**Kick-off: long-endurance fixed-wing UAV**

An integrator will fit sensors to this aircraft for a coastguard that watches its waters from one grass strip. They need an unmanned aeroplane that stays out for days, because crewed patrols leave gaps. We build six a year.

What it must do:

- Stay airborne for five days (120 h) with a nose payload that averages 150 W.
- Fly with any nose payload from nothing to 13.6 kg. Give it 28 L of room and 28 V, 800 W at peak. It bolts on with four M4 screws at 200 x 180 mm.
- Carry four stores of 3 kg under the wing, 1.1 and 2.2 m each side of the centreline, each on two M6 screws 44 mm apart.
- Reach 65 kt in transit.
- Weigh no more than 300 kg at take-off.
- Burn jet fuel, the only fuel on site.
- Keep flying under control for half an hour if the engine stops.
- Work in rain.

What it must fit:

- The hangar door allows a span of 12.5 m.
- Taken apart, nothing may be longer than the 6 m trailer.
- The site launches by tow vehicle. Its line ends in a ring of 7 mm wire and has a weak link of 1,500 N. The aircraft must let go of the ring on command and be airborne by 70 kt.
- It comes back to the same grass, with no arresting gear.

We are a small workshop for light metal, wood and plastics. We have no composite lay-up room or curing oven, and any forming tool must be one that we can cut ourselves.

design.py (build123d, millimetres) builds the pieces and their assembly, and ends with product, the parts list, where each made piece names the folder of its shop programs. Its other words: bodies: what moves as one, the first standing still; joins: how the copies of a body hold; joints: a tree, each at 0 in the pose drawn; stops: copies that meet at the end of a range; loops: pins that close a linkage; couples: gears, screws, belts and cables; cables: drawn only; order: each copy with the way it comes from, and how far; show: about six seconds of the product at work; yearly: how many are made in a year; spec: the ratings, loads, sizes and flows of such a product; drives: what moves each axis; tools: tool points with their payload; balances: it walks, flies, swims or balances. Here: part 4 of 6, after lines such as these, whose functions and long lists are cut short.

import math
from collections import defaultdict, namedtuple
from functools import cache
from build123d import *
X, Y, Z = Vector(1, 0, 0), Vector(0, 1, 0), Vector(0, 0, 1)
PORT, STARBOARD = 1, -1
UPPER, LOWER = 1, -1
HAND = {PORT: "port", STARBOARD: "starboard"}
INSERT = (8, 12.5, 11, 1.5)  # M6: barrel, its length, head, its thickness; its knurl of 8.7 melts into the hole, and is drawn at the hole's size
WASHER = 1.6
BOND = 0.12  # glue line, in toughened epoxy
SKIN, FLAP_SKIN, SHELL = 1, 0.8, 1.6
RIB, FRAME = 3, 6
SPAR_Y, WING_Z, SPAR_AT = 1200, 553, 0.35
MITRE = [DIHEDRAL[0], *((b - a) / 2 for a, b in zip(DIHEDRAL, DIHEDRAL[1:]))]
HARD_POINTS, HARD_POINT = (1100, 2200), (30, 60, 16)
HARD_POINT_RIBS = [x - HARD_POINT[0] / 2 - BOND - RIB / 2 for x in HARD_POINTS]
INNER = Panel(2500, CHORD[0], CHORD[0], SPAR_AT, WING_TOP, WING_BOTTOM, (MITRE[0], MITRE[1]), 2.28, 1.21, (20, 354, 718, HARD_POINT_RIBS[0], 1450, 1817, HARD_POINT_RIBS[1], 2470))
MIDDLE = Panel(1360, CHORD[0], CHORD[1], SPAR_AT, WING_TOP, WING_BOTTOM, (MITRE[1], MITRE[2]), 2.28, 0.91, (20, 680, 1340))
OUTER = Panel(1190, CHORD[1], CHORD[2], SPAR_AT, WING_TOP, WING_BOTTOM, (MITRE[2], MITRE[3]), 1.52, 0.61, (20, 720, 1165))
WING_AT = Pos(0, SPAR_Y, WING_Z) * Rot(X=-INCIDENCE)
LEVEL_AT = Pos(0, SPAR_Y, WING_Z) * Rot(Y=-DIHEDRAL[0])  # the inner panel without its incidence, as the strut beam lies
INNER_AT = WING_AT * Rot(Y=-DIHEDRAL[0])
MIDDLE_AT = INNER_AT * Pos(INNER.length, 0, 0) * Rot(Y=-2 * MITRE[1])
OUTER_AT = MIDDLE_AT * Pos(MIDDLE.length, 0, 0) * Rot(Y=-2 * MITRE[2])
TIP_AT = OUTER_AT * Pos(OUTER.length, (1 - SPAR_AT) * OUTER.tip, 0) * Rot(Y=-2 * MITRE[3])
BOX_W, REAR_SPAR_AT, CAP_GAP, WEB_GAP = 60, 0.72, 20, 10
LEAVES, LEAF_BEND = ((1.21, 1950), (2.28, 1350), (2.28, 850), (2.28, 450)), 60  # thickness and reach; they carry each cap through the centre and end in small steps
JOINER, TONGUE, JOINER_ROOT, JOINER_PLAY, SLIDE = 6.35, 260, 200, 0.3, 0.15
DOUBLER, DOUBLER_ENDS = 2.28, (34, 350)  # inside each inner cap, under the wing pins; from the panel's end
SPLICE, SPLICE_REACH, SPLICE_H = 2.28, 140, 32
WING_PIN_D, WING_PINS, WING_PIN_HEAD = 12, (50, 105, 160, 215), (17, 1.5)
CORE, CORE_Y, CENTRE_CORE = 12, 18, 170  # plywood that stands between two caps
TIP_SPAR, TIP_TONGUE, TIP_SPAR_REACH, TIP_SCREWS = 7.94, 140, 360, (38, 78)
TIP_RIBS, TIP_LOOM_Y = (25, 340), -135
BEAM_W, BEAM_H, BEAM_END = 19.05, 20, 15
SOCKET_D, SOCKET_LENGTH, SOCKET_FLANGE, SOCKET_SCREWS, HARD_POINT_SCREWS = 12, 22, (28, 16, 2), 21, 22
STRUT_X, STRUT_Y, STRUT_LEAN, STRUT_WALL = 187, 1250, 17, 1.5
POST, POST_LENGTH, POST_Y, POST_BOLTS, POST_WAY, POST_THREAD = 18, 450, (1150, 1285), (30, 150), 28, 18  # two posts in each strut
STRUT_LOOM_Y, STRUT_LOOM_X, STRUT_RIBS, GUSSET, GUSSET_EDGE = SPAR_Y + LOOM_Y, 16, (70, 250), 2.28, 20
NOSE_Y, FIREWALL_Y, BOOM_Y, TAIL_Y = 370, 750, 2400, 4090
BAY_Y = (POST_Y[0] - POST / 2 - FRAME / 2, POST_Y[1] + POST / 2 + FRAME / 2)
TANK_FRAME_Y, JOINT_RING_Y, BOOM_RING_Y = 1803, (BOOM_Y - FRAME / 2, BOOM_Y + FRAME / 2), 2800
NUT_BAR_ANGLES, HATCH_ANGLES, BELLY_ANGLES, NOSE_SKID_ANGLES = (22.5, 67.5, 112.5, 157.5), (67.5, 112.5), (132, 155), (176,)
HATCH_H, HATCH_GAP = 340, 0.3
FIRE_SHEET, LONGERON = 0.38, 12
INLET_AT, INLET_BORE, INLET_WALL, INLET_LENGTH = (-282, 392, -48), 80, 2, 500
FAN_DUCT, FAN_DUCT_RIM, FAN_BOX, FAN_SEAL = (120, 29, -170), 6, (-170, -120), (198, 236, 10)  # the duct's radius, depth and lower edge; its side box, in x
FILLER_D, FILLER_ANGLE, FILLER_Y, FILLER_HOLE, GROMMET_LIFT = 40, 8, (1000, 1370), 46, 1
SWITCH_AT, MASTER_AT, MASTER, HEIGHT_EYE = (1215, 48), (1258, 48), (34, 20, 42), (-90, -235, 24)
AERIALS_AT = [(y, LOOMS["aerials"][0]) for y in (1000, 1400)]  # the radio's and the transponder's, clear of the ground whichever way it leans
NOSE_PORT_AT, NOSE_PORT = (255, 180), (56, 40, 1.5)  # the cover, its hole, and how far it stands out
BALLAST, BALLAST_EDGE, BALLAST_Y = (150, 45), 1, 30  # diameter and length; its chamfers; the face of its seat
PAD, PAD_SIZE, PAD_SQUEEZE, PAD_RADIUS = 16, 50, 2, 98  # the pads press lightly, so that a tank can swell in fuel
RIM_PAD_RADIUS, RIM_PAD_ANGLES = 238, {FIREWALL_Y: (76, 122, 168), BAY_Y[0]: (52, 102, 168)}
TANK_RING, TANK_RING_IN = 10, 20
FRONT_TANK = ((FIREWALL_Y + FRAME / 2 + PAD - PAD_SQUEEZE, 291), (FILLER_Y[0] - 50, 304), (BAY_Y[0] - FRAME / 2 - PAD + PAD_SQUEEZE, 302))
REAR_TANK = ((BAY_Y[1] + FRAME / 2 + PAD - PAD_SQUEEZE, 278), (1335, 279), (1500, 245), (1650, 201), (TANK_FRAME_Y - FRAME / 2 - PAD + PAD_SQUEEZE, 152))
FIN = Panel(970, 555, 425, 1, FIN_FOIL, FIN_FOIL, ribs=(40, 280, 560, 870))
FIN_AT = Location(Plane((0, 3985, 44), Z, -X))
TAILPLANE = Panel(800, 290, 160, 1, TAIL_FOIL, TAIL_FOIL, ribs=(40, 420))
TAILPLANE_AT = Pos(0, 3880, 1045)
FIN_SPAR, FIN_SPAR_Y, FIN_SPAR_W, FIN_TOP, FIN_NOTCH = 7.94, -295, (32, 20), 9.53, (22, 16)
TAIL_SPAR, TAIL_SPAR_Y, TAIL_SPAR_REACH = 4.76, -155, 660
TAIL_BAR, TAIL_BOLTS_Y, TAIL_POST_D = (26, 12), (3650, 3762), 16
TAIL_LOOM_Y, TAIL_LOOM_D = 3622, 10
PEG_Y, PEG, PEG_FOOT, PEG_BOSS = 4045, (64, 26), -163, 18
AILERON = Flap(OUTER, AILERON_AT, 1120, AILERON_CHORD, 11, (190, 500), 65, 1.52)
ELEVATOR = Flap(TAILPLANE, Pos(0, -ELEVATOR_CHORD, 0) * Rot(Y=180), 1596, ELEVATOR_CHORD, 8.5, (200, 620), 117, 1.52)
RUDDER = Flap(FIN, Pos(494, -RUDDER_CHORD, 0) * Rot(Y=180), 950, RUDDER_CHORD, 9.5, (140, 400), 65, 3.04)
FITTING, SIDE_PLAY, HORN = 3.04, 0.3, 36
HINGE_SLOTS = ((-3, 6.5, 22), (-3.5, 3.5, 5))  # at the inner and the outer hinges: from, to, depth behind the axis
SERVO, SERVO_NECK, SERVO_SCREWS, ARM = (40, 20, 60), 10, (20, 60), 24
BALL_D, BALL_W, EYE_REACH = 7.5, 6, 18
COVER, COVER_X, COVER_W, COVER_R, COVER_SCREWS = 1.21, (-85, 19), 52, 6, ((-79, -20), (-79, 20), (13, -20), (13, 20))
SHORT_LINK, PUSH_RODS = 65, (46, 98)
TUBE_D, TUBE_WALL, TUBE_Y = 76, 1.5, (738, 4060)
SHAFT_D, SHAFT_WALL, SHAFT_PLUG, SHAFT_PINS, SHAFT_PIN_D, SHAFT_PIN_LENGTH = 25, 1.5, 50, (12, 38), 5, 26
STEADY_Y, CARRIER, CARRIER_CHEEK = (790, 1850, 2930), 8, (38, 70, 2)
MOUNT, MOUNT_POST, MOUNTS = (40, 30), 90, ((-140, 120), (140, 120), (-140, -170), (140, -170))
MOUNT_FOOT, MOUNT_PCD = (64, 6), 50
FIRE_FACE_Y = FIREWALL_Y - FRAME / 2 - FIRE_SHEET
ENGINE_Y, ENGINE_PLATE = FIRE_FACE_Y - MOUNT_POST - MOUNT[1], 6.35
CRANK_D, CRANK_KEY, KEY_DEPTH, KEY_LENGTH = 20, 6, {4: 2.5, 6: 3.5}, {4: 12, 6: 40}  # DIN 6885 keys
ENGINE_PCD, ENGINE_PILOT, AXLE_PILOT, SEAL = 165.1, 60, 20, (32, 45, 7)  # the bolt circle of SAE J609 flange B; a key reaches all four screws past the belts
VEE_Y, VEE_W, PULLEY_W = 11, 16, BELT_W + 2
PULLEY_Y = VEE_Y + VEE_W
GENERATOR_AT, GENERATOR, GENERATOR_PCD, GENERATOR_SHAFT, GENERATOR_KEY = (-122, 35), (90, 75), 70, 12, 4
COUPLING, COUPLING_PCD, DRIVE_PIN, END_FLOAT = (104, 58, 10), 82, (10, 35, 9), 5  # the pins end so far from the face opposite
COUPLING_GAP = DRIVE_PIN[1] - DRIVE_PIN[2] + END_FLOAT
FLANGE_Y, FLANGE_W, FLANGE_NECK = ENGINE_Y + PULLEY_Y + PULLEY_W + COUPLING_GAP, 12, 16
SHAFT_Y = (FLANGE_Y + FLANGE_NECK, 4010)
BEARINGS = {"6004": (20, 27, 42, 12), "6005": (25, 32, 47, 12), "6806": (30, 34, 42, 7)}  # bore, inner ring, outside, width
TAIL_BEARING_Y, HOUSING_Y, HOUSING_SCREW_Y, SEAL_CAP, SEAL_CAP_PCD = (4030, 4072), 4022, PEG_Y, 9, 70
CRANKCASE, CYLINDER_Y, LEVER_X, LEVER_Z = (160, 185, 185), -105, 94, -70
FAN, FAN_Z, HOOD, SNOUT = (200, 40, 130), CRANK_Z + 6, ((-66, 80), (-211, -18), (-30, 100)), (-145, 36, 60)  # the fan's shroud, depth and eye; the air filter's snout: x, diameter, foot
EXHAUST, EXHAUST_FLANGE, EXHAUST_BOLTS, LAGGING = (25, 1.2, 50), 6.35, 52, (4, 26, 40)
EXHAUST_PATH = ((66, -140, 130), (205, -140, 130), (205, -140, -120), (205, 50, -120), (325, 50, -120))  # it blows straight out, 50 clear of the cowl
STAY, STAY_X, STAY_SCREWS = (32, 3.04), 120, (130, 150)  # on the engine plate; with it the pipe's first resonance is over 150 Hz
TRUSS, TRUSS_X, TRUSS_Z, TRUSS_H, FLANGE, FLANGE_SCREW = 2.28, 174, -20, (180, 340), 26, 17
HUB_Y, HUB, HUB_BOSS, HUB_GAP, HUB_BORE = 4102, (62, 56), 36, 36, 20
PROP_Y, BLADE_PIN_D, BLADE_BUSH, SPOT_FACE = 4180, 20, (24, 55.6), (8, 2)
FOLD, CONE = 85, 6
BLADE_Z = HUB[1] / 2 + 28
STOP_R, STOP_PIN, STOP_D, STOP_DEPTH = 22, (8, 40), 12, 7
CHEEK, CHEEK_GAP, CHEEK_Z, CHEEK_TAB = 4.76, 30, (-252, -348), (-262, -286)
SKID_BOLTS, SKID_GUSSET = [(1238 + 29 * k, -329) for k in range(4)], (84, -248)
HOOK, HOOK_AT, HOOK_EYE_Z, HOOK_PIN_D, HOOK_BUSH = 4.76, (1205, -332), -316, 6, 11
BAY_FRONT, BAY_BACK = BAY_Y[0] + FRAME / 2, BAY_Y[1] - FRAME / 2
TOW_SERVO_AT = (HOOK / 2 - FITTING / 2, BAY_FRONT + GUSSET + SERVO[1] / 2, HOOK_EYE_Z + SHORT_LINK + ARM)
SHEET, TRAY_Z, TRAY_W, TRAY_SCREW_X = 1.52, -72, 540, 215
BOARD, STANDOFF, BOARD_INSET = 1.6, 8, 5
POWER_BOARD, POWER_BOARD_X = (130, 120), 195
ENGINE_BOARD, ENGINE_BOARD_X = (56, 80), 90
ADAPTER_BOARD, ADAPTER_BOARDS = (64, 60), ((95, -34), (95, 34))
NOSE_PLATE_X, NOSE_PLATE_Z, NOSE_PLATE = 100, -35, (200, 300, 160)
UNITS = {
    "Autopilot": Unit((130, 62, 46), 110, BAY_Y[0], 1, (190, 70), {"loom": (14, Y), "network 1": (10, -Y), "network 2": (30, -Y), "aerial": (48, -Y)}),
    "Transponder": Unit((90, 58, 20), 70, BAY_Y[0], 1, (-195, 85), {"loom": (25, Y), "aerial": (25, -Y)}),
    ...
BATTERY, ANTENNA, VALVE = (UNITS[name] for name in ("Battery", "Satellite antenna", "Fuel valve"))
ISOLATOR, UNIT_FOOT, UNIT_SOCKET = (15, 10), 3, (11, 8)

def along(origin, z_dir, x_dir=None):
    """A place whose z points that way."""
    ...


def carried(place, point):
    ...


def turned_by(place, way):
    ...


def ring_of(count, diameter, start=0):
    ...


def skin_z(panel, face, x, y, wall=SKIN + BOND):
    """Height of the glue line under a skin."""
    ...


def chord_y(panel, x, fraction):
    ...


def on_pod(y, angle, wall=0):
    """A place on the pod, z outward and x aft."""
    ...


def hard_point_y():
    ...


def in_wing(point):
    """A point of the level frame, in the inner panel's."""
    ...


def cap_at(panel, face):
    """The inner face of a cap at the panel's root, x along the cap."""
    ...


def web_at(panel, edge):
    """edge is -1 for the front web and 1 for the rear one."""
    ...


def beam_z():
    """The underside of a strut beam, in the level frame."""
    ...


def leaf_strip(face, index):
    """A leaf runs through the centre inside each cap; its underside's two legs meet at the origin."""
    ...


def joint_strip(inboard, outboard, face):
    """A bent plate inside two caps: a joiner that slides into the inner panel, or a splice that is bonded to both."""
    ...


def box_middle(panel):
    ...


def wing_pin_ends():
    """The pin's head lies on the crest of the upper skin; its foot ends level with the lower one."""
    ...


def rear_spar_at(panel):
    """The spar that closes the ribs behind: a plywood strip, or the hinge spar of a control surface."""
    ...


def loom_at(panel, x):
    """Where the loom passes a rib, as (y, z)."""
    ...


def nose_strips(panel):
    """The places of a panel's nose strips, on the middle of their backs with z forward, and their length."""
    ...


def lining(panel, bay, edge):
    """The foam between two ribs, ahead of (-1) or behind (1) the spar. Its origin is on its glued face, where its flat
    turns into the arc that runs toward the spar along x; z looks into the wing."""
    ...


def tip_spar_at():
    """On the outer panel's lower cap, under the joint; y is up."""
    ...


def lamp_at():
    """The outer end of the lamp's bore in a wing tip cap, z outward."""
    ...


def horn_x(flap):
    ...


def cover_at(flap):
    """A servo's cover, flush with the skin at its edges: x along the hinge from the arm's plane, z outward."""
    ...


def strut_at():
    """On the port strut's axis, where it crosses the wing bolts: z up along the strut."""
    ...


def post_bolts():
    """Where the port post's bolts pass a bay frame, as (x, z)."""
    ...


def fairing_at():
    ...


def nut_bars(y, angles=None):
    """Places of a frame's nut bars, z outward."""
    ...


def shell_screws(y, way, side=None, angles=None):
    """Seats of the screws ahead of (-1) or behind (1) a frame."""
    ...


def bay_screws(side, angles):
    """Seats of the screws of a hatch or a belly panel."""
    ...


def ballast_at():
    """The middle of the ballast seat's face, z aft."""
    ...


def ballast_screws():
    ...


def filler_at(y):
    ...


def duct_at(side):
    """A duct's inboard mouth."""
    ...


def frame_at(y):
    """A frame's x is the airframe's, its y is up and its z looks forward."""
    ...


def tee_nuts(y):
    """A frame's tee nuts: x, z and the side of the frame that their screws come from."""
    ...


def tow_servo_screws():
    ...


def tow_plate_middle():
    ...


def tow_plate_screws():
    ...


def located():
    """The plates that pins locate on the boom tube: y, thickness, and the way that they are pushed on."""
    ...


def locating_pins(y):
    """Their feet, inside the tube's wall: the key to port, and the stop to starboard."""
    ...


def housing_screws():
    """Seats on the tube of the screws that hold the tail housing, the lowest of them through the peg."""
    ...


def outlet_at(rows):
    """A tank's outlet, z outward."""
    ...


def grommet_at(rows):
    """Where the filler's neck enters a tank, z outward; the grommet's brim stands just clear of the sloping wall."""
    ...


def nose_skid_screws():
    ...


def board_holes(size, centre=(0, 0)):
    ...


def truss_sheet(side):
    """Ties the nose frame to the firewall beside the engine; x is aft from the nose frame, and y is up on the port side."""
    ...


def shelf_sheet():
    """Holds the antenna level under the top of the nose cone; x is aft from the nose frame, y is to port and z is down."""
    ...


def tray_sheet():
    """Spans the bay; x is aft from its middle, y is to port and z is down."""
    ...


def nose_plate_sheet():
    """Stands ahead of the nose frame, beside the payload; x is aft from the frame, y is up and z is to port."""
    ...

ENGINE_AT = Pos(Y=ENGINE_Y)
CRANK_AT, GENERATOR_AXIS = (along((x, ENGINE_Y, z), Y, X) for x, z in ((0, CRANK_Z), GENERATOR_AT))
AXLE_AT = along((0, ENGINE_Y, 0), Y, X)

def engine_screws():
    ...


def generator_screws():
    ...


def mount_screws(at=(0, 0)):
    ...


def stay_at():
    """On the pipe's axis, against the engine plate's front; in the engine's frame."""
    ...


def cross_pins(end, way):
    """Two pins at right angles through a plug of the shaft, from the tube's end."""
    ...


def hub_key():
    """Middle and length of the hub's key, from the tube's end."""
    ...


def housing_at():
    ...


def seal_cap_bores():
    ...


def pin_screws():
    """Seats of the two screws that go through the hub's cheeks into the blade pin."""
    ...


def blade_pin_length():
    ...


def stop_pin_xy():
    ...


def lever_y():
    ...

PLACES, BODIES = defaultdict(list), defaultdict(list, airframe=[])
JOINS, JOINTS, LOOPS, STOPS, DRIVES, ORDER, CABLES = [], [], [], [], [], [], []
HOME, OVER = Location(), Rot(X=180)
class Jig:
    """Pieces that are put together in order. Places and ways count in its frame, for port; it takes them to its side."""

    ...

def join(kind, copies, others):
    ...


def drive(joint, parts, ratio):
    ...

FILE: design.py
def fit_link(jig, name, eyes, normal, thickness=FITTING, entry=None):
    """A push rod with two ball links, from a servo's arm to the lever of the body called name."""
    way, bodies = (eyes[1] - eyes[0]).normalized(), (f"{name} arm", name)
    ends = along(eyes[0], normal, way), along(eyes[1], normal, -way)
    long = (eyes[1] - eyes[0]).length > PUSH_RODS[1]
    link = jig.aside(f"{name} link", body=f"{name} link")
    link.put("Long push rod" if long else "Push rod", along((eyes[0] + eyes[1] + normal * BALL_W + way * PUSH_RODS[long]) / 2, way))
    for end, body in zip(ends, bodies):
        link.put_unit([("Link socket", end, None), ("Link ball", end, body)], -turned_by(end, X), 20, Y)
    jig.fit(link, entry or normal, 20)
    for end, grip, body in zip(ends, (FITTING, thickness), bodies):
        jig.put("Button screw M3x16", end * Pos(Z=BALL_W), travel=17, body=body)
        jig.put("Lock nut M3", end * Pos(Z=-grip) * OVER, travel=7.5, body=body)
    jig.hinge(f"{name} link", eyes[0], normal, f"{name} arm")
    LOOPS.append({"between": [f"{name} link", name], **jig.axis(eyes[1], normal)})


def hinge_places(flap):
    return [flap.at * Location(Plane.YZ.offset(way * x)) for x in flap.hinges for way in (-1, 1)]


def build_hinge_spar(panel, flap, piece, name):
    """The spar with its four brackets; gives the group and the spar's copy."""
    group = panel.aside(f"{name} spar")
    spar = group.put(f"{piece} spar", rear_spar_at(flap.panel)[0], even=Z)
    for place in hinge_places(flap):
        bracket = group.put("Hinge bracket", place, turned_by(flap.at, -Y), 40, Z, glue=[spar])
        group.put("Hinge bush", place * Pos(Z=-FITTING / 2), travel=10, glue=[bracket])
    return group, spar


def fit_flap(panel, flap, piece, name, span):
    """Builds a control surface, offers it up from behind and pins it with its rod, which a drop of glue keeps in the end rib."""
    group = panel.aside(name, flap.at, name)
    skin = group.put(f"{piece} skin", Rot(Y=180))
    stations = [way * x for x in ((flap.length - RIB) / 2, flap.hinges[1] + HINGE_SLOTS[1][1] + RIB) for way in (-1, 1)] + [-flap.hinges[0] - FITTING / 2 - SIDE_PLAY - RIB / 2]
    ribs = [group.put(f"{piece} rib", Location(Plane.YZ.offset(x)), Z, 30, Z, glue=[skin]) for x in stations]
    ribs.append(group.put(f"{piece} horn", Location(Plane.YZ.offset(horn_x(flap))), Z, 30, Z, glue=[skin]))
    group.put(f"{piece} skin", glue=[skin, *ribs])
    panel.fit(group, turned_by(flap.at, Y), 60)
    panel.put(f"{piece} hinge rod", flap.at * Rot(Y=-90), travel=flap.length + 60, body=name, glue=ribs[:1])
    panel.hinge(name, flap.at.position, turned_by(flap.at, X), range=span)


def servo_in_cover():
    return Pos(Z=-(COVER + SERVO[1]) / 2) * Location(Plane.YZ)


def fit_servo(panel, flap, name):
    cover, shaft = cover_at(flap), turned_by(flap.at, X)
    bay = panel.aside(f"{name} servo", cover)
    parts = bay.put_unit([("Servo case", servo_in_cover(), None), ("Servo arm", servo_in_cover(), f"{name} arm")], Z)
    bay.put("Servo cover", travel=30, even=Y)
    for x in SERVO_SCREWS:
        bay.put("Button screw M3x6", Pos(-x, 0, COVER / 2), travel=10)
    panel.fit(bay, turned_by(cover, Z), 40)
    for x, y in COVER_SCREWS:
        panel.put("Cover screw", cover * Pos(x, y, COVER / 2), travel=15)
    servo = cover * servo_in_cover()
    panel.hinge(f"{name} arm", servo.position, shaft)
    fit_link(panel, name, (carried(servo, (0, ARM, FITTING / 2)), carried(flap.at, (horn_x(flap) + FITTING / 2, 0, HORN))), shaft)
    drive(name, parts, HORN / ARM)


def put_cap(jig, panel, name, face, glue):
    return jig.put(f"{name} cap", cap_at(panel, face) * Pos(Z=face * panel.cap / 2), Z * face, even=Y, glue=glue)


def put_webs(jig, panel, name, glue):
    """The inner panel's slide on along the strut beam."""
    way = in_wing(Y) if panel is INNER else Y
    return [jig.put(f"{name} {word} web", web_at(panel, edge), way * edge, 120, Z, glue=glue) for word, edge in (("front", -1), ("rear", 1))]


def put_web_splices(jig, piece, place, webs):
    for edge, pair in zip((-1, 1), zip(*webs)):
        jig.put(piece, place * Pos(Y=edge * (BOX_W - SPLICE) / 2) * Rot(X=90), turned_by(place, Z), even=Z, glue=pair)


def put_ribs(jig, names, x, skin, webs):
    """A nose rib and a rear rib at x; names holds {} for those words."""
    return [jig.put(names.format(word), Location(Plane.YZ.offset(x)), Z, even=Z, glue=[skin, web]) for word, web in zip(("nose", "rear"), webs)]


def plug_ribs(jig, names, x, webs):
    """The same in the wing, where their tabs go into the webs before the skin comes on."""
    return [jig.put(names.format(word), Location(Plane.YZ.offset(x)), Y * edge, 20, Z, glue=[web]) for word, edge, web in zip(("nose", "rear"), (-1, 1), webs)]


def close_panel(jig, panel, name, lower, ribs, glue):
    """Lays in the nose strip, lines the upper skin with foam and puts it on."""
    hand, group = HAND[jig.side], jig.aside(f"{HAND[jig.side]} {name.lower()} upper skin")
    piece = "Inner nose strip" if panel is INNER else f"{name} nose strip {hand}"
    strips = [jig.put(piece, place, Z, glue=[lower]) for place in nose_strips(panel)[0]]
    skin = group.put(f"{name} upper skin {hand}")
    for bay, letter in enumerate({INNER: "ABBBBBC", MIDDLE: "AB", OUTER: "A"}[panel]):
        for word, edge in (("nose", -1), ("rear", 1)):
            group.put(f"{name} {word} lining {letter}", lining(panel, bay, edge).place, -Z, 60, Y, glue=[skin])
    jig.fit(group, Z, 80)
    join("glue", [skin], [*glue, *strips, lower, *(rib for both in ribs for rib in both)])


def put_leaves(wing, face, order, below, sides=()):
    """Stacks leaves on what is below them, between the webs if these are there."""
    leaves = []
    for index in order:
        leaves.append(wing.put(("Spar leaf", "Spar leaf B", "Spar leaf C", "Spar leaf D")[index], leaf_strip(face, index).place, turned_by(WING_AT, Z), glue=[*(leaves[-1:] or below), *sides]))
    return leaves


def put_doubler(half, face, glue):
    return half.put("Pin doubler", cap_at(INNER, face) * Pos(Z=-face * (BOND + DOUBLER / 2)), Z, even=Y, glue=glue)


def build_centre_wing():
    wing = Jig("centre wing")
    halves = [wing.within(INNER_AT, side) for side in HAND]
    leaves = put_leaves(wing, LOWER, range(len(LEAVES)), [])
    floors = [put_cap(half, INNER, "Inner", LOWER, leaves[:1]) for half in halves]
    doublers = [put_doubler(half, LOWER, [floor]) for half, floor in zip(halves, floors)]
    beams = [wing.within(LEVEL_AT, side).put("Strut beam", Pos(STRUT_X, 0, beam_z()) * Location(Plane.YZ), Z, even=Z, glue=leaves[-1:]) for side in HAND]
    webs = [put_webs(half, INNER, "Inner", [*leaves, *others]) for half, *others in zip(halves, floors, doublers, beams)]
    put_web_splices(wing, "Centre web splice", WING_AT * Pos(Z=box_middle(INNER)), webs)
    cores = [wing.put("Centre core", WING_AT * Pos(Y=k * CORE_Y) * Rot(X=90), turned_by(WING_AT, Z), glue=leaves[-1:]) for k in (-1, 0, 1)]
    leaves = put_leaves(wing, UPPER, reversed(range(len(LEAVES))), cores, webs[0] + webs[1])
    for half, floor, pair in zip(halves, floors, webs):
        roof = put_cap(half, INNER, "Inner", UPPER, [leaves[-1], put_doubler(half, UPPER, pair), *pair])
        ribs = {x: plug_ribs(half, "Inner {} rib", x, pair) for x in INNER.ribs}
        skin = half.put(f"Inner lower skin {HAND[half.side]}", way=-Z, glue=[floor, *pair, *(rib for both in ribs.values() for rib in both)])
        rear = half.put("Inner rear spar", rear_spar_at(INNER)[0], Z, even=Z, glue=[skin, *(rib for _, rib in ribs.values())])
        for x, rib in zip(HARD_POINTS, HARD_POINT_RIBS):
            half.put("Hard point", Pos(x, hard_point_y(), skin_z(INNER, LOWER, x, 0) + HARD_POINT[2] / 2), glue=[skin, pair[1], ribs[rib][1]])
        half.put("Wing plug", along((INNER.ribs[-1], *loom_at(INNER, 0)), X), travel=40, glue=[ribs[INNER.ribs[-1]][1]])
        close_panel(half, INNER, "Inner", skin, ribs.values(), [roof, rear, *pair])
        for x in HARD_POINTS:
            socket = Pos(x, hard_point_y(), skin_z(INNER, LOWER, x, 0, 0)) * OVER
            half.put("Payload socket", socket, travel=30)
            for way in (-1, 1):
                half.put("Button screw M3x12", socket * Pos(way * SOCKET_SCREWS / 2, 0, SOCKET_FLANGE[2]), travel=20)
                half.put("Button screw M6x10", socket * Pos(Y=way * HARD_POINT_SCREWS), travel=20)
    return wing


def build_tip(side):
    hand = HAND[side]
    tip = Jig(f"{hand} wing tip", TIP_AT, side)
    skin = tip.put(f"Tip lower skin {hand}")
    spar = tip.put("Tip spar", TIP_AT.inverse() * OUTER_AT * tip_spar_at(), Z, even=Z, glue=[skin])
    ribs = put_ribs(tip, "Tip {} rib A", TIP_RIBS[0], skin, (spar, spar))
    ribs.append(tip.put("Tip rear rib B", Location(Plane.YZ.offset(TIP_RIBS[1])), Z, even=Z, glue=[skin, spar]))
    upper = tip.put(f"Tip upper skin {hand}", glue=[skin, spar, *ribs])
    cap = tip.put(f"Wing tip cap {hand}", way=X, travel=30, glue=[skin, upper])
    tip.put(f"{hand.capitalize()} lamp", lamp_at() * Pos(Z=1), travel=30, glue=[cap])
    return tip


def build_outer_wing(side):
    hand = HAND[side]
    wing = Jig(f"{hand} outer wing", side=side)
    inner, middle, outer = (wing.within(at) for at in (INNER_AT, MIDDLE_AT, OUTER_AT))
    panels = ((middle, MIDDLE, "Middle"), (outer, OUTER, "Outer"))
    splice = middle.put("Lower splice", joint_strip(MIDDLE, OUTER, LOWER).place, even=Y)
    floors = [put_cap(*row, LOWER, [splice]) for row in panels]
    joiner = inner.put("Lower joiner", joint_strip(INNER, MIDDLE, LOWER).place, even=Y, glue=floors[:1])
    webs = [put_webs(*row, [floor, splice]) for row, floor in zip(panels, floors)]
    put_web_splices(outer, "Outer web splice", Rot(Y=MITRE[2]) * Pos(Z=box_middle(OUTER) - 0.3), webs)
    cores = [inner.put("Joiner core", Pos(INNER.length, way * CORE_Y, 0) * Rot(X=90), Z, even=Z, glue=[joiner]) for way in (-1, 1)]
    sockets = [outer.put("Tip socket", Pos(OUTER.length, way * ((TIP_SPAR + CORE) / 2 + SLIDE), 0) * Rot(X=90), Z, even=Z, glue=floors[1:]) for way in (-1, 1)]
    joiner = inner.put("Upper joiner", joint_strip(INNER, MIDDLE, UPPER).place, even=Y, glue=cores)
    splice = middle.put("Upper splice", joint_strip(MIDDLE, OUTER, UPPER).place, even=Y, glue=webs[0] + webs[1])
    for (jig, panel, name), floor, pair in zip(panels, floors, webs):
        roof = put_cap(jig, panel, name, UPPER, [splice, *pair, *([joiner] if panel is MIDDLE else sockets)])
        ribs = [plug_ribs(jig, f"{name} {{}} rib {letter}", x, pair) for letter, x in zip("ABC", panel.ribs)]
        skin = jig.put(f"{name} lower skin {hand}", way=-Z, glue=[floor, *pair, *(rib for both in ribs for rib in both)])
        if panel is MIDDLE:
            rear = jig.put("Middle rear spar", rear_spar_at(MIDDLE)[0], Z, even=Z)
        else:
            jig.put(f"Aileron servo frame {hand}", cover_at(AILERON), Z, glue=[skin])
            group, rear = build_hinge_spar(jig, AILERON, "Aileron", f"{hand} aileron")
            jig.fit(group, turned_by(AILERON.at, -Z), 60)
        join("glue", [rear], [skin, *(rib for _, rib in ribs)])
        close_panel(jig, panel, name, skin, ribs, [roof, rear, *pair])
    fit_flap(outer, AILERON, "Aileron", f"{hand} aileron", [-20, 15])
    fit_servo(outer, AILERON, f"{hand} aileron")
    outer.fit(build_tip(side), turned_by(tip_spar_at(), X), TIP_TONGUE + 40)
    sole = cap_at(OUTER, LOWER) * Pos(OUTER.length - sum(TIP_SCREWS) / 2, 0, -OUTER.cap - SKIN - 2 * BOND)
    outer.put("Tip skid", sole, -Z, 20)
    for way in (-1, 1):
        outer.put("Cap screw M4x16", sole * Pos(way * (TIP_SCREWS[1] - TIP_SCREWS[0]) / 2, 0, -5) * OVER, travel=40)
    return wing


def fit_wing(plane):
    for side in HAND:
        strut = plane.within(strut_at(), side)
        posts = [strut.put("Strut post", Pos(Y=y), travel=300, even=Y) for y in POST_Y]
        for y, way in zip(POST_Y, (Y, -Y)):
            for z in POST_BOLTS:
                seat = strut_at() * along(Vector(0, y, z - POST_LENGTH) + way * (POST / 2), way)
                by_the_hatch = [way * 55, Z * (HATCH_H / 2 - 40 - seat.position.Z), X * 400]
                plane.within(side=side).put("Washer M6", seat, travel=by_the_hatch)
                plane.within(side=side).put("Cap screw M6x35", seat * Pos(Z=WASHER), travel=by_the_hatch)
        plane.within(side=side).put(f"Strut fairing {HAND[side]}", fairing_at(), turned_by(strut_at(), Z), 360, glue=posts)
    plane.fit(build_centre_wing(), Z, 200)
    foot, neck = wing_pin_ends()
    for side in HAND:
        half = plane.within(INNER_AT, side)
        for y in POST_Y:
            plane.within(LEVEL_AT, side).put("Cap screw M8x35", Pos(STRUT_X, y - SPAR_Y, beam_z() + BEAM_H))
        half.fit(build_outer_wing(side), X, TONGUE + 40)
        for x in WING_PINS:
            end = Pos(INNER.length - x, 0, foot)
            half.put("Wing pin", end)
            half.put("Wide washer M6", end * OVER, travel=10)
            half.put("Button screw M6x10", end * OVER * Pos(Z=WASHER), travel=20)


def tail_plug_at():
    """Stands free on the fin's top rib, z upward, so that it is in the open when the tailplane is lifted."""
    return along((FIN.length - RIB / 2 + BOND, TAIL_LOOM_Y - FIN_AT.position.Y, 0), X)


def fit_fin(plane, tube):
    fin = plane.within(FIN_AT)
    put_locating_pins(plane, FIN_AT.position.Y + FIN_SPAR_Y, tube)
    spar = plane.put("Fin spar", frame_at(FIN_AT.position.Y + FIN_SPAR_Y), Y, 420, glue=[tube])
    rows = [(f"Fin rib {letter}", x) for letter, x in zip("ADBC", FIN.ribs)] + [("Fin top rib", FIN.length - FIN_TOP / 2)]
    ribs = [fin.put(piece, Location(Plane.YZ.offset(x)), travel=FIN.length - x + 30, glue=[spar]) for piece, x in rows]
    fin.put("Tail plug", tail_plug_at(), travel=40, glue=ribs[-1:])
    group, rear = build_hinge_spar(fin, RUDDER, "Rudder", "rudder")
    fin.fit(group, Y, 300)
    join("glue", [rear], [tube, *ribs])
    group = fin.aside("port fin skin")
    skin = group.put("Fin skin port")
    group.put("Rudder servo frame", cover_at(RUDDER), Z, glue=[skin])
    fin.fit(group, -Z, 100)
    join("glue", [skin], [rear, *ribs])
    fin.put("Fin skin starboard", glue=[skin, rear, *ribs])
    return [spar, rear], ribs


def close_boom(plane, rings, ribs):
    """The upper shell comes down over the fin, which is fitted out afterwards."""
    fin, lower = plane.within(FIN_AT), plane.put("Lower boom shell", way=-Z, travel=120, glue=rings)
    plane.put("Upper boom shell", travel=FIN.length + 100, glue=[lower, *rings])
    fin.put("Pitot tube", along((FIN.ribs[-1], chord_y(FIN, FIN.ribs[-1], 0), 0), -Y), glue=ribs[-2:-1])
    fit_flap(fin, RUDDER, "Rudder", "rudder", [-25, 25])
    fit_servo(fin, RUDDER, "rudder")


def fit_tailplane(plane):
    tail = plane.aside("tailplane", TAILPLANE_AT)
    spar = tail.put("Tailplane spar", Pos(Y=TAIL_SPAR_Y) * Rot(X=90))
    bar = tail.put("Tailplane bar", Pos(Y=sum(TAIL_BOLTS_Y) / 2 - TAILPLANE_AT.position.Y), -Y, 160, glue=[spar])
    skin = tail.put("Tailplane lower skin", way=-Z, glue=[spar])
    top = carried(FIN_AT, (FIN.length, 0, 0))
    spacers = [tail.put("Tailplane spacer", TAILPLANE_AT.inverse() * Pos(0, y, top.Z), -Z, 40, glue=[bar]) for y in TAIL_BOLTS_Y]
    tail.put("Saddle", TAILPLANE_AT.inverse() * Pos(top), -Z, 40, glue=spacers)
    tail.put("Elevator servo frame", cover_at(ELEVATOR), Z, glue=[skin])
    ribs = [put_ribs(tail.within(side=side), f"Tailplane {{}} rib {letter}", x, skin, (spar, spar)) for side in HAND for letter, x in zip("AB", TAILPLANE.ribs)]
    group, rear = build_hinge_spar(tail, ELEVATOR, "Elevator", "elevator")
    tail.fit(group, Z, 60)
    join("glue", [rear], [skin, *(rib for _, rib in ribs)])
    upper = tail.put("Tailplane upper skin", glue=[skin, spar, rear, *(rib for both in ribs for rib in both)])
    for side in HAND:
        tail.within(side=side).put("Tailplane tip cap", way=X, travel=30, even=Z, glue=[skin, upper])
    fit_flap(tail, ELEVATOR, "Elevator", "elevator", [-20, 20])
    fit_servo(tail, ELEVATOR, "elevator")
    plane.fit(tail, Z, 120)
    for y in TAIL_BOLTS_Y:
        plane.put("Cap screw M6x50", Pos(0, y, TAILPLANE_AT.position.Z + TAIL_BAR[1] / 2))


def on_frame(y, at, side):
    """A place on the front (-1) or the back (1) of a frame, z away from it."""
    face = FIRE_FACE_Y if (y, side) == (FIREWALL_Y, -1) else y + side * FRAME / 2
    return along((at[0], face, at[1]), Y * side, X)


def unit_at(name):
    """Where a unit stands: on its frame, or on the tray, the antenna's shelf or the port cheek of the skid."""
    unit = UNITS[name]
    if unit.frame:
        return on_frame(unit.frame, unit.at, unit.side) * Pos(Z=ISOLATOR[1] * (name == "Autopilot"))
    if unit is BATTERY:
        return Pos(unit.at[0], sum(BAY_Y) / 2, unit.at[1])
    return along((0, *unit.at), Z, -Y) if unit is ANTENNA else along((CHEEK_GAP / 2 + CHEEK, *unit.at), X, Z)


def unit_screws(name, z=0):
    return [unit_at(name) * Pos(way * UNITS[name].screws / 2, 0, z) for way in (-1, 1)]


def put_box(jig, name, screw="Cap screw M4x12"):
    jig.put(name, unit_at(name), travel=20)
    for seat in unit_screws(name, UNIT_FOOT):
        jig.put(screw, seat, travel=UNITS[name].size[2] + 20)


def put_clinch_nuts(jig, name, sheet):
    for place in unit_screws(name, -SHEET):
        jig.put("Clinch nut M4", place * OVER, travel=10, press=[sheet])


def build_frame(piece, y, pads=()):
    """A frame with its tee nuts, nut bars, gusset, pads and units; gives the group and the frame's copy."""
    group = Jig(piece.lower())
    frame = group.put(piece, frame_at(y))
    if y == FIREWALL_Y:
        group.put("Fire shield", frame_at(FIRE_FACE_Y + FIRE_SHEET / 2), glue=[frame])
    for x, z, side in tee_nuts(y):
        group.put("Tee nut", on_frame(y, (x, z), -side), travel=15, press=[frame])
    for bar in nut_bars(y):
        group.put("Nut bar", bar, travel=30, glue=[frame])
    for side in pads:
        for at in ring_of(4, 2 * PAD_RADIUS):
            group.put("Tank pad", on_frame(y, at, side) * Pos(Z=PAD / 2), travel=30, glue=[frame])
        for angle in (way * angle for angle in RIM_PAD_ANGLES.get(y, ()) for way in (-1, 1)):
            group.put("Tank pad", Rot(Y=angle) * on_frame(y, (0, RIM_PAD_RADIUS), side) * Pos(Z=PAD / 2), travel=30, glue=[frame])
        if y in BAY_Y:
            gusset = group.put("Gusset", frame_at(y + side * (FRAME + GUSSET) / 2), Y * side, 20, glue=[frame])
            for x, z in post_bolts():
                for way in (-1, 1):
                    group.put("Clinch nut M6", on_frame(y, (way * x, z), side) * Pos(Z=GUSSET), travel=10, press=[gusset])
    for name in (name for name, unit in UNITS.items() if unit.frame == y):
        for place in unit_screws(name, -ISOLATOR[1]) * (name == "Autopilot"):
            group.put("Isolator", place, travel=20)
        put_box(group, name, "Button screw M4x6" if name == "Autopilot" else "Cap screw M4x12")
    return group, frame


def put_flange_screws(jig, sheet, flanges=None):
    """The screws of a bent sheet's flanges, in the sheet's frame."""
    for x, _, screws in flanges or sheet.flanges:
        way = X * -math.copysign(1, x - sheet.outline.center().X)
        for y in screws:
            jig.put("Cap screw M4x12", along(Vector(x, y, FLANGE_SCREW) + way * sheet.thickness, way), travel=20)


def put_board(jig, piece, size, place, sheet):
    """A board on its standoffs; place is on the sheet's far face."""
    for hole in board_holes(size):
        jig.put("Standoff", place * Pos(hole), travel=15, press=[sheet])
    jig.put(piece, place * Pos(Z=STANDOFF), travel=20)
    for hole in board_holes(size):
        jig.put("Button screw M3x6", place * Pos(*hole, STANDOFF + BOARD), travel=15)


def fit_tow_release(bay, seat):
    """Servo, hook and cheeks on the front bay frame and its gusset; the arm stands at dead centre when the hook is shut."""
    arm, servo = along(TOW_SERVO_AT, X, -Y), bay.aside("tow servo")
    servo.put("Tow servo plate", on_frame(BAY_Y[0], tow_plate_middle(), 1) * Pos(Z=GUSSET / 2))
    parts = servo.put_unit([("Servo case", along(TOW_SERVO_AT, X, Z), None), ("Servo arm", arm, "tow hook arm")], Y)
    for at in tow_servo_screws():
        servo.put("Button screw M3x6", on_frame(BAY_Y[0], at, 1) * OVER, travel=20)
    bay.fit(servo, Y, 40)
    for at in tow_plate_screws():
        bay.put("Cap screw M4x12", on_frame(BAY_Y[0], at, 1) * Pos(Z=GUSSET), travel=30)
    pivot = along((0, *HOOK_AT), X, Y)
    cheeks = [bay.put("Skid cheek", along((-(CHEEK_GAP + CHEEK) / 2, 0, 0), X, Y), Y, 30, glue=seat)]
    bay.put("Hook spacer", pivot * OVER, X, 30)
    bay.put("Tow hook", pivot, travel=30, body="tow hook")
    bay.put("Hook spacer", pivot, travel=30)
    fit_link(bay, "tow hook", (carried(arm, (0, ARM, FITTING / 2)), Vector(HOOK / 2, TOW_SERVO_AT[1], HOOK_EYE_Z)), X, HOOK)
    cheeks.append(bay.put("Skid cheek", along(((CHEEK_GAP + CHEEK) / 2, 0, 0), X, Y), Y, 260, glue=seat))
    put_cheek_bolt(bay, HOOK_AT)
    put_box(bay, "Fuel valve", "Button screw M4x8")
    bay.hinge("tow release", TOW_SERVO_AT, X, moves="tow hook arm", range=[0, 100])
    bay.hinge("tow hook", pivot.position, X)
    drive("tow release", parts, 1)
    return cheeks


def put_cheek_bolt(jig, at):
    jig.put("Cap screw M6x50", along((CHEEK_GAP / 2 + CHEEK, *at), X), travel=60)
    jig.put("Lock nut M6", along((-CHEEK_GAP / 2 - CHEEK, *at), -X), travel=15)


def tray_level():
    return Pos(0, sum(BAY_Y) / 2, TRAY_Z - SHEET)


def build_bay():
    """The two frames between the tanks, with avionics and tow release; gives the group, the frames and their skid gussets."""
    bay, front = build_frame("Front bay frame", BAY_Y[0], [-1])
    gussets = [bay.put("Front skid gusset", frame_at(BAY_FRONT + BOND + GUSSET / 2), Y, 20, glue=[front])]
    cheeks = fit_tow_release(bay, [front, *gussets])
    group, rear = build_frame("Rear bay frame", BAY_Y[1], [1])
    gussets.append(group.put("Rear skid gusset", frame_at(BAY_BACK - BOND - GUSSET / 2), -Y, 20, glue=[rear]))
    bay.fit(group, Y, 160)
    join("glue", [rear, gussets[1]], cheeks)
    place = along((0, sum(BAY_Y) / 2, TRAY_Z), -Z, Y)
    tray, level = bay.aside("avionics"), tray_level()
    sheet = tray.put("Avionics tray", place)
    tray.put("Tray grommet", level, travel=15, press=[sheet])
    put_board(tray, "Power board", POWER_BOARD, level * Pos(X=POWER_BOARD_X), sheet)
    put_board(tray, "Engine board", ENGINE_BOARD, level * Pos(X=ENGINE_BOARD_X), sheet)
    put_clinch_nuts(tray, "Battery", sheet)
    put_box(tray, "Battery")
    bay.fit(tray, X, 650)
    put_flange_screws(bay.within(place), tray_sheet())
    return bay, [front, rear], gussets


def truss_at():
    return along((TRUSS_X, NOSE_Y + FRAME / 2, TRUSS_Z), X, Y)


def build_firewall():
    wall, frame = build_frame("Firewall", FIREWALL_Y, [1])
    for at in MOUNTS:
        foot = on_frame(FIREWALL_Y, at, -1)
        backing = wall.put("Mount backing", on_frame(FIREWALL_Y, at, 1) * Pos(Z=GUSSET / 2), travel=20, glue=[frame])
        for screw in mount_screws(at):
            wall.put("Clinch nut M6", on_frame(FIREWALL_Y, screw, 1) * Pos(Z=GUSSET), travel=10, press=[backing])
        wall.put("Mount post", foot, travel=20)
        for screw in mount_screws():
            wall.put("Cap screw M6x20", foot * Pos(*screw, MOUNT_FOOT[1]), travel=30)
        wall.put("Engine mount", foot * Pos(Z=MOUNT_POST), travel=30)
    for side in HAND:
        truss = wall.within(truss_at(), side)
        truss.put(f"Engine bay truss {HAND[side]}", way=-X, travel=160, even=Y)
        put_flange_screws(truss, truss_sheet(side), truss_sheet(side).flanges[1:])
    return wall, frame


def nose_plate_at():
    return along((NOSE_PLATE_X, NOSE_Y - FRAME / 2, NOSE_PLATE_Z), X, Y)


def build_nose_frame():
    """Only screws hold it, so that the engine comes out forward."""
    nose, frame = build_frame("Nose frame", NOSE_Y)
    duct = nose.put("Fan duct", way=Y, travel=40, glue=[frame])
    nose.put("Fan seal", Pos(Z=FAN_Z) * frame_at(NOSE_Y + FRAME / 2 + FAN_DUCT[1] + FAN_SEAL[2] / 2), Y, 200, glue=[duct])
    shelf = nose.within(along((0, NOSE_Y - FRAME / 2, ANTENNA.at[1]), -Z, Y))
    put_clinch_nuts(nose, "Satellite antenna", shelf.put("Antenna shelf", way=-X))
    put_flange_screws(shelf, shelf_sheet())
    put_box(nose, "Satellite antenna")
    plate = nose.within(nose_plate_at())
    sheet = plate.put("Nose plate", way=-X)
    put_flange_screws(plate, nose_plate_sheet())
    for ahead, z in ADAPTER_BOARDS:
        put_board(plate, "Adapter board", ADAPTER_BOARD, Pos(-ahead, z, 0), sheet)
    return nose


def build_tank(piece, rows):
    """Gives the group and the filler's grommet."""
    group = Jig(piece.lower())
    tank = group.put(piece)
    group.put("Tank outlet", outlet_at(rows), travel=20, weld=[tank])
    return group, group.put("Filler grommet", grommet_at(rows), travel=20, press=[tank])

def build_engine():
    """The engine on its plate, with the generator, both belts and the fuel servo."""
    pack, middle = Jig("engine"), frame_at(ENGINE_Y - ENGINE_PLATE / 2)
    pack.put("Engine plate", middle)
    pack.put("Pulley axle", AXLE_AT, travel=20)
    front = AXLE_AT * Pos(Z=-ENGINE_PLATE) * OVER
    pack.put("Wide washer M8", front, travel=10)
    pack.put("Cap screw M8x20", front * Pos(Z=2), travel=30)
    lever = along((LEVER_X, ENGINE_Y + lever_y(), LEVER_Z), X, Y)
    engine = pack.put_unit([("Engine", ENGINE_AT, None), ("Crankshaft", CRANK_AT, "crank"), ("Fuel lever", lever, "fuel lever")], -Y, 100)
    for x, z in engine_screws():
        pack.put("Wide washer M8", along((x, ENGINE_Y, z), Y), travel=10)
    pack.put_unit([("Generator", GENERATOR_AXIS, None), ("Generator rotor", GENERATOR_AXIS, "generator")], -Y, 40)
    for x, z in generator_screws():
        pack.put("Washer M6", along((x, ENGINE_Y, z), Y), travel=10)
        pack.put("Cap screw M6x16", along((x, ENGINE_Y + WASHER, z), Y), travel=30)
    crank, rotor = pack.within(CRANK_AT), pack.within(GENERATOR_AXIS)
    crank.body, rotor.body = "crank", "generator"
    crank.put("Crank key", Pos(CRANK_D / 2 - KEY_DEPTH[CRANK_KEY], 0, (VEE_Y + PULLEY_Y + PULLEY_W) / 2), X, 10)
    rotor.put("Generator key", Pos(GENERATOR_SHAFT / 2 - KEY_DEPTH[GENERATOR_KEY], 0, (VEE_Y + PULLEY_Y) / 2), X, 10)
    crank.put("Crank vee pulley", Pos(Z=VEE_Y))
    rotor.put("Generator pulley", Pos(Z=VEE_Y))
    rotor.put("Wide washer M6", Pos(Z=PULLEY_Y), travel=10)
    rotor.put("Cap screw M6x16", Pos(Z=PULLEY_Y + WASHER), travel=30)
    pack.put("Vee belt", frame_at(ENGINE_Y + VEE_Y + VEE_W / 2), travel="wound")
    crank.put("Crank pulley", Pos(Z=PULLEY_Y))
    width = BEARINGS["6004"][3]
    wheel = pack.aside("shaft pulley", AXLE_AT, "propeller")
    pulley = wheel.put("Shaft pulley", Pos(Z=PULLEY_Y))
    for z, way in ((PULLEY_Y, -Z), (PULLEY_Y + PULLEY_W - width, Z)):
        join("press", wheel.put_bearing("Pulley", Pos(Z=z), way, 40, "airframe", None)[1:], [pulley])
        if way == -Z:
            wheel.put("Pulley spacer", Pos(Z=z + width), travel=40, body="airframe")
    pins = [wheel.put("Drive pin", Pos(x, y, PULLEY_Y + PULLEY_W - DRIVE_PIN[2]), travel=20, press=[pulley]) for x, y in ring_of(3, COUPLING_PCD)]
    pack.fit(wheel, Y, 60)
    pack.put("Wide washer M8", AXLE_AT * Pos(Z=PULLEY_Y + PULLEY_W), travel=30)
    pack.put("Button screw M8x20", AXLE_AT * Pos(Z=PULLEY_Y + PULLEY_W + 2), travel=50)
    pack.put("Toothed belt", frame_at(ENGINE_Y + PULLEY_Y + PULLEY_W / 2), Y, 60)
    for x, z in engine_screws():  # tightened when the belt is taut
        pack.put("Cap screw M8x20", along((x, ENGINE_Y + 2, z), Y), travel=30)
    crank.put("Belt guide", Pos(Z=PULLEY_Y + PULLEY_W + FITTING / 2), travel=10)
    crank.put("Cap screw M8x20", Pos(Z=PULLEY_Y + PULLEY_W + FITTING), travel=30)
    shaft = Vector(LEVER_X, ENGINE_Y - ENGINE_PLATE - SERVO[1] / 2, LEVER_Z)
    servo = pack.put_unit([("Servo case", along(shaft, -X, Z), None), ("Servo arm", along(shaft, -X, -Y), "fuel lever arm")], X, 100)
    for x in SERVO_SCREWS:
        pack.put("Button screw M3x12", along((LEVER_X + x, ENGINE_Y, LEVER_Z), Y), travel=20)
    fit_link(pack, "fuel lever", [point + Vector(FITTING / 2, 0, ARM) for point in (shaft, lever.position)], X, entry=Z)
    pack.hinge("fuel lever arm", shaft, X)
    pack.hinge("fuel lever", lever.position, X, range=[0, 60])
    pack.hinge("crank", CRANK_AT.position, Y)
    pack.hinge("generator", GENERATOR_AXIS.position, Y)
    drive("fuel lever", servo, 1)
    DRIVES.append({"joint": "propeller", "by": engine[:2], "rated": 30, "peak": 34, "speed": 10800})  # 16 N m at the crank, 18 at most, through the 2:1 belt
    return pack, pins


def build_shaft(tube):
    """The long shaft with both ends, its steady bearings and the coupling's discs."""
    line = Jig("drive shaft", along((0, 0, 0), Y, X), body="propeller")
    shaft = line.put("Drive shaft", Pos(Z=SHAFT_Y[0]))
    for y in STEADY_Y[::-1]:
        steady = line.aside(f"steady bearing at {y}", Pos(Z=y))
        seat = steady.put("Steady sleeve")
        inner, outer = steady.put_bearing("Steady", HOME, Z, 30, None, "airframe")
        middle = Pos(Z=BEARINGS["6806"][3] / 2)
        carrier = steady.put("Bearing carrier", middle, travel=30, body="airframe", glue=[outer], press=[tube])
        for way in (-1, 1):
            steady.put("Carrier cheek", middle * Pos(Z=way * (CARRIER + CARRIER_CHEEK[2]) / 2), Z * way, 30, body="airframe", glue=[carrier])
        JOINS.extend([[inner, seat, "press"], [seat, shaft, "glue"]])
        line.fit(steady, -Z, y - SHAFT_Y[0] + 40)
    for piece, place, way, pins in (("Shaft flange", Pos(Z=FLANGE_Y), -Z, cross_pins(SHAFT_Y[0], 1)), ("Propeller shaft", Pos(Z=SHAFT_Y[1]), Z, cross_pins(SHAFT_Y[1], -1))):
        end = line.put(piece, place, way, glue=[shaft])
        for bore in pins:
            line.put("Spring pin", along(bore.at + bore.along * (SHAFT_D + SHAFT_PIN_LENGTH) / 2, -bore.along), travel=30, press=[end, shaft])
        if way == -Z:
            studs = [line.put("Drive pin", Pos(x, y, FLANGE_Y + DRIVE_PIN[2]) * OVER, travel=20, press=[end]) for x, y in ring_of(3, COUPLING_PCD, 60)]
            discs = [line.put("Coupling disc", Pos(Z=FLANGE_Y - COUPLING_GAP / 2 + k * COUPLING[2]), -Z, 30, press=studs) for k in (0.5, -0.5)]
    return line, discs, end


def fit_tail_bearings(plane, stub):
    """From behind, onto the shaft that is already in; they come off the same way."""
    line, width = plane.within(along((0, 0, 0), Y, X)), BEARINGS["6005"][3]
    for y in TAIL_BEARING_Y:
        join("press", line.put_bearing("Tail", Pos(Z=y), Z, 160, "propeller", None)[:1], [stub])
        if y == TAIL_BEARING_Y[0]:
            line.put("Inner bearing spacer", Pos(Z=y + width), travel=150, body="propeller")
            line.put("Outer bearing spacer", Pos(Z=y + width), travel=150)
    cap = line.put("Seal cap", Pos(Z=TAIL_Y), travel=100)
    line.put("Lip seal", Pos(Z=TAIL_Y + SEAL_CAP - SEAL[2]), travel=100, press=[cap])
    for bore in seal_cap_bores():
        line.put("Button screw M4x16", Pos(bore.at) * Pos(Z=TAIL_Y), travel=25)


def fit_propeller(plane):
    line = plane.within(along((0, 0, 0), Y, X))
    hub = plane.within(Pos(Y=PROP_Y))
    line.body = hub.body = "propeller"
    line.put("Seal sleeve", Pos(Z=TAIL_BEARING_Y[1] + BEARINGS["6005"][3]), travel=100)
    line.put("Hub key", Pos(HUB_BORE / 2 - KEY_DEPTH[CRANK_KEY], 0, SHAFT_Y[1] + hub_key()[0]), X, 10)
    fork = hub.put("Propeller hub", way=Y)
    line.put("Washer M16", Pos(Z=HUB_Y + HUB_BOSS))
    line.put("Lock nut M16", Pos(Z=HUB_Y + HUB_BOSS + 3))
    hub.put("Blade pin", travel=130)
    for seat in pin_screws():
        hub.put("Button screw M4x30", seat, travel=40)
    plane.hinge("propeller", (0, PROP_Y, 0), Y)
    for name, turn in (("upper blade", HOME), ("lower blade", Rot(Y=180))):
        half = hub.within(turn)
        blade = half.aside(name, Pos(Z=BLADE_Z), name)
        wood = blade.put("Propeller blade")
        blade.put("Blade bush", Pos(Z=-BLADE_BUSH[1] / 2), glue=[wood])
        foot = Pos(*stop_pin_xy(), HUB[1] / 2 - STOP_DEPTH + 0.5 - BLADE_Z)
        pin = blade.put("Stop pin", foot, -Z, 50, glue=[wood])
        buffer = blade.put("Stop sleeve", foot, -Z, 10, press=[pin])
        half.fit(blade, Z, 80)
        half.put("Pin cap", Pos(Z=blade_pin_length() / 2), travel=10)
        half.put("Button screw M8x20", Pos(Z=blade_pin_length() / 2 + 5), travel=30)
        half.hinge(name, (0, 0, BLADE_Z), Z, "propeller", range=[-CONE, FOLD], holds_by="load")  # its own spin spreads it, and the wind folds it
        STOPS.extend({"joint": name, "at": angle, "between": [buffer, fork]} for angle in (-CONE, FOLD))


def fit_exhaust(plane):
    exhaust = plane.aside("exhaust", ENGINE_AT)
    port = along(Vector(EXHAUST_PATH[0]) + X * (EXHAUST_FLANGE / 2), X, Y)
    pipe = exhaust.put("Exhaust pipe")
    exhaust.put("Exhaust flange", port, -X, 20, weld=[pipe])
    exhaust.put("Exhaust stay", stay_at(), -X, 20, weld=[pipe])
    exhaust.put("Exhaust lagging", travel="wound", tie=[pipe])
    plane.fit(exhaust, X, 200)
    for way in (-1, 1):
        plane.put("Cap screw M6x16", ENGINE_AT * port * Pos(way * EXHAUST_BOLTS / 2, 0, EXHAUST_FLANGE / 2), travel=25)
    for x in STAY_SCREWS:
        seat = ENGINE_AT * stay_at() * Pos(x - EXHAUST_PATH[2][0], 0, STAY[1] / 2)
        plane.put("Washer M6", seat, travel=10)
        plane.put("Cap screw M6x16", seat * Pos(Z=WASHER), travel=25)


def put_screws(jig, seats):
    for seat in seats:
        jig.put("Button screw M4x8", seat, travel=15)


def put_shell_screws(jig, *rows):
    for row in rows:
        put_screws(jig, shell_screws(*row))


def put_panel_part(jig, piece, at):
    jig.put(piece, on_pod(*at), travel=40)
    jig.put("Panel nut", on_pod(*at) * Pos(Z=-SHELL - 0.15) * OVER, travel=40)


def fit_shells(plane, longerons, frames, grommets):
    """frames: the front bay frame and the ring that ends the pod."""
    (top, front_keel, rear_keel), fronts, rears, waists = longerons, [], [], []
    for side, hand in HAND.items():
        waists.append(plane.within(side=side).put("Waist shell", way=X, travel=200, even=Z, glue=[top, rear_keel, frames[1], *waists]))
        group = plane.aside(f"{hand} rear shell")
        rears.append(group.put(f"Rear shell {hand}", glue=[top, rear_keel, *rears]))
        if side == PORT:
            put_panel_part(group, "Belly aerial", AERIALS_AT[1])
        plane.fit(group, X * side, 400)
        group = plane.aside(f"{hand} front shell")
        fronts.append(group.put(f"Front shell {hand}", glue=[top, front_keel, *fronts]))
        if side == PORT:
            put_panel_part(group, "Belly aerial", AERIALS_AT[0])
        else:
            group.put("Inlet tail", Pos(INLET_AT), -X, glue=fronts[-1:])
        plane.fit(group, X * side, 400)
        put_shell_screws(plane, (FIREWALL_Y, 1, side, NUT_BAR_ANGLES), (BAY_Y[0], -1, side), (BAY_Y[1], 1, side))
    roof = plane.aside("bay roof")
    roof.put("Bay roof", glue=[top, frames[0]])
    put_panel_part(roof, "Stop switch", SWITCH_AT)
    roof.put("Master switch", on_pod(*MASTER_AT) * Pos(Z=-SHELL - 0.15), turned_by(on_pod(*MASTER_AT), -Z), 30)
    roof.put("Panel nut", on_pod(*MASTER_AT), travel=30)
    plane.fit(roof, Z, 200)
    for y, grommet, shells in zip(FILLER_Y, grommets, (fronts, rears)):
        plane.put("Filler cap", filler_at(y), press=[grommet], glue=shells[:1])
    plane.put("Skid", along((0, 0, 0), X, Y), -Z)
    for at in SKID_BOLTS:
        put_cheek_bolt(plane, at)
    plane.put("Tail peg", Pos(Y=PEG_Y), -Z, 40)
    plane.put("Cap screw M6x60", Pos(0, PEG_Y, -TUBE_D / 2 - 50) * OVER, travel=150)


def fit_ballast(nose, cone):
    group = nose.aside("ballast seat", ballast_at())
    seat = group.put("Ballast seat", glue=[cone])
    for at in ballast_screws():
        group.put("Insert M6", Pos(at), travel=20, press=[seat])
    nose.fit(group, Y, NOSE_Y)
    heads = nose.within(ballast_at() * Pos(Z=INSERT[3]))
    heads.put("Nose ballast", Pos(Z=BALLAST[1] / 2), travel=NOSE_Y)
    for at in ballast_screws():
        heads.put("Washer M6", Pos(*at, BALLAST[1]), travel=10)
        heads.put("Cap screw M6x60", Pos(*at, BALLAST[1] + WASHER), travel=70)


def fit_covers(plane):
    for side, hand in HAND.items():
        plane.within(side=side).put("Hatch", way=X, even=Z)
        plane.put(f"Belly panel {hand}", way=X * side - Z, travel=200)
        put_screws(plane, bay_screws(side, HATCH_ANGLES + BELLY_ANGLES))
        group = plane.aside(f"{hand} cowl")
        cowl = group.put(f"Cowl {hand}")
        if side == STARBOARD:
            group.put("Air inlet", Pos(INLET_AT), -X, glue=[cowl])
        group.put("Air duct" if side == STARBOARD else "Outlet duct", duct_at(side), X * -side, 300, glue=[cowl])
        plane.fit(group, X * side, 400)
        put_shell_screws(plane, (NOSE_Y, 1, side), (FIREWALL_Y, -1, side, NUT_BAR_ANGLES))
    plane.put("Nose skid", way=-Z, travel=40)
    for seat in nose_skid_screws():
        plane.put("Cap screw M4x16", seat, travel=40)
    nose = plane.aside("nose cone")
    cone = nose.put("Nose cone")
    nose.put("Nose port cover", on_pod(*NOSE_PORT_AT), travel=20, glue=[cone])
    fit_ballast(nose, cone)
    plane.fit(nose, -Y, 400)
    put_shell_screws(plane, (NOSE_Y, -1))


def put_locating_pins(plane, y, tube):
    for foot in locating_pins(y) if y in located() else ():
        plane.put("Locating pin", foot, travel=12, press=[tube])


def lay_out():
    plane = Jig("aircraft", steps=ORDER)
    tube = plane.put("Boom tube")
    joint, *rings = (plane.put(piece, frame_at(y), Y, TUBE_Y[1] - y + 40, glue=[tube]) for piece, y in zip(("Pod end ring", "Boom front ring", "Boom ring"), (*JOINT_RING_Y, BOOM_RING_Y)))
    join("glue", [joint], rings[:1])
    (rear, tank_frame), (bay, bay_frames, gussets), (wall, firewall) = build_frame("Tank frame", TANK_FRAME_Y, [-1]), build_bay(), build_firewall()
    (front_tank, first), (rear_tank, second) = build_tank("Front tank", FRONT_TANK), build_tank("Rear tank", REAR_TANK)
    for frames, y, tank, rows in ((rear, TANK_FRAME_Y, rear_tank, REAR_TANK), (bay, BAY_Y[1], front_tank, FRONT_TANK), (wall, FIREWALL_Y, None, None)):
        put_locating_pins(plane, y, tube)
        plane.fit(frames, -Y, y - TUBE_Y[0] + 100)
        if tank:
            plane.put("Tank ring", frame_at(rows[-1][0] - TANK_RING_IN), -Y, y - TUBE_Y[0], press=[tube])
            plane.fit(tank, -Y, y - TUBE_Y[0] + 100)
            plane.put("Tank ring", frame_at(rows[0][0] + TANK_RING_IN), -Y, y - TUBE_Y[0], press=[tube])
    join("glue", [tube], [tank_frame, *bay_frames, firewall])
    longerons = [plane.put(piece, along((0, 0, 0), X, Y), way, glue=frames) for piece, way, frames in (
        ("Top longeron", Z, [firewall, *bay_frames, tank_frame, joint]), ("Front keel", -Z, [firewall, bay_frames[0], gussets[0]]), ("Rear keel", -Z, [gussets[1], bay_frames[1], tank_frame, joint]))]
    spars, ribs = fit_fin(plane, tube)
    housing = plane.put("Tail housing", housing_at(), glue=[tube])
    for seat in housing_screws()[:2]:
        plane.put("Button screw M6x10", seat, travel=20)
    close_boom(plane, [*rings, *spars, housing], ribs)
    fit_shells(plane, longerons, (bay_frames[0], joint), (first, second))
    line, discs, stub = build_shaft(tube)
    plane.fit(line, -Y, 3900)  # the carriers slide in on soapy water, and grip when it has dried
    fit_tail_bearings(plane, stub)
    pack, pins = build_engine()
    plane.fit(pack, -Y, 400)
    join("press", discs, pins)
    for x, z in MOUNTS:
        plane.put("Wide washer M8", along((x, ENGINE_Y - ENGINE_PLATE, z), -Y), travel=10)
        plane.put("Cap screw M8x16", along((x, ENGINE_Y - ENGINE_PLATE - 2, z), -Y), travel=30)
    fit_exhaust(plane)
    plane.fit(build_nose_frame(), -Y, 100)
    for side in HAND:
        put_flange_screws(plane.within(truss_at(), side), truss_sheet(side), truss_sheet(side).flanges[:1])
    fit_wing(plane)
    fit_tailplane(plane)
    fit_propeller(plane)
    fit_covers(plane)
    lay_cables()


def placed(piece, shape):
    return [place * shape for place in PLACES[piece]]


# ---------------------------------------------------------------- Cables and fuel hoses

# Cables are tied to the frames, and have a hand's length of slack at each plug and at the engine; hoses have a clip on every tail.
BEND = 3.6  # a corner's radius, in diameters
PHASES, HEAVY, PAYLOAD, LOOM, LIGHT, HOSE = 10, 8, 6, 5, 3.5, 8  # diameters: 3 x 6 mm2, 2 x 6 mm2, 2 x 2.5 mm2, 6 x 0.5 mm2, signal or coaxial, fire-proof fuel hose of 5 bore
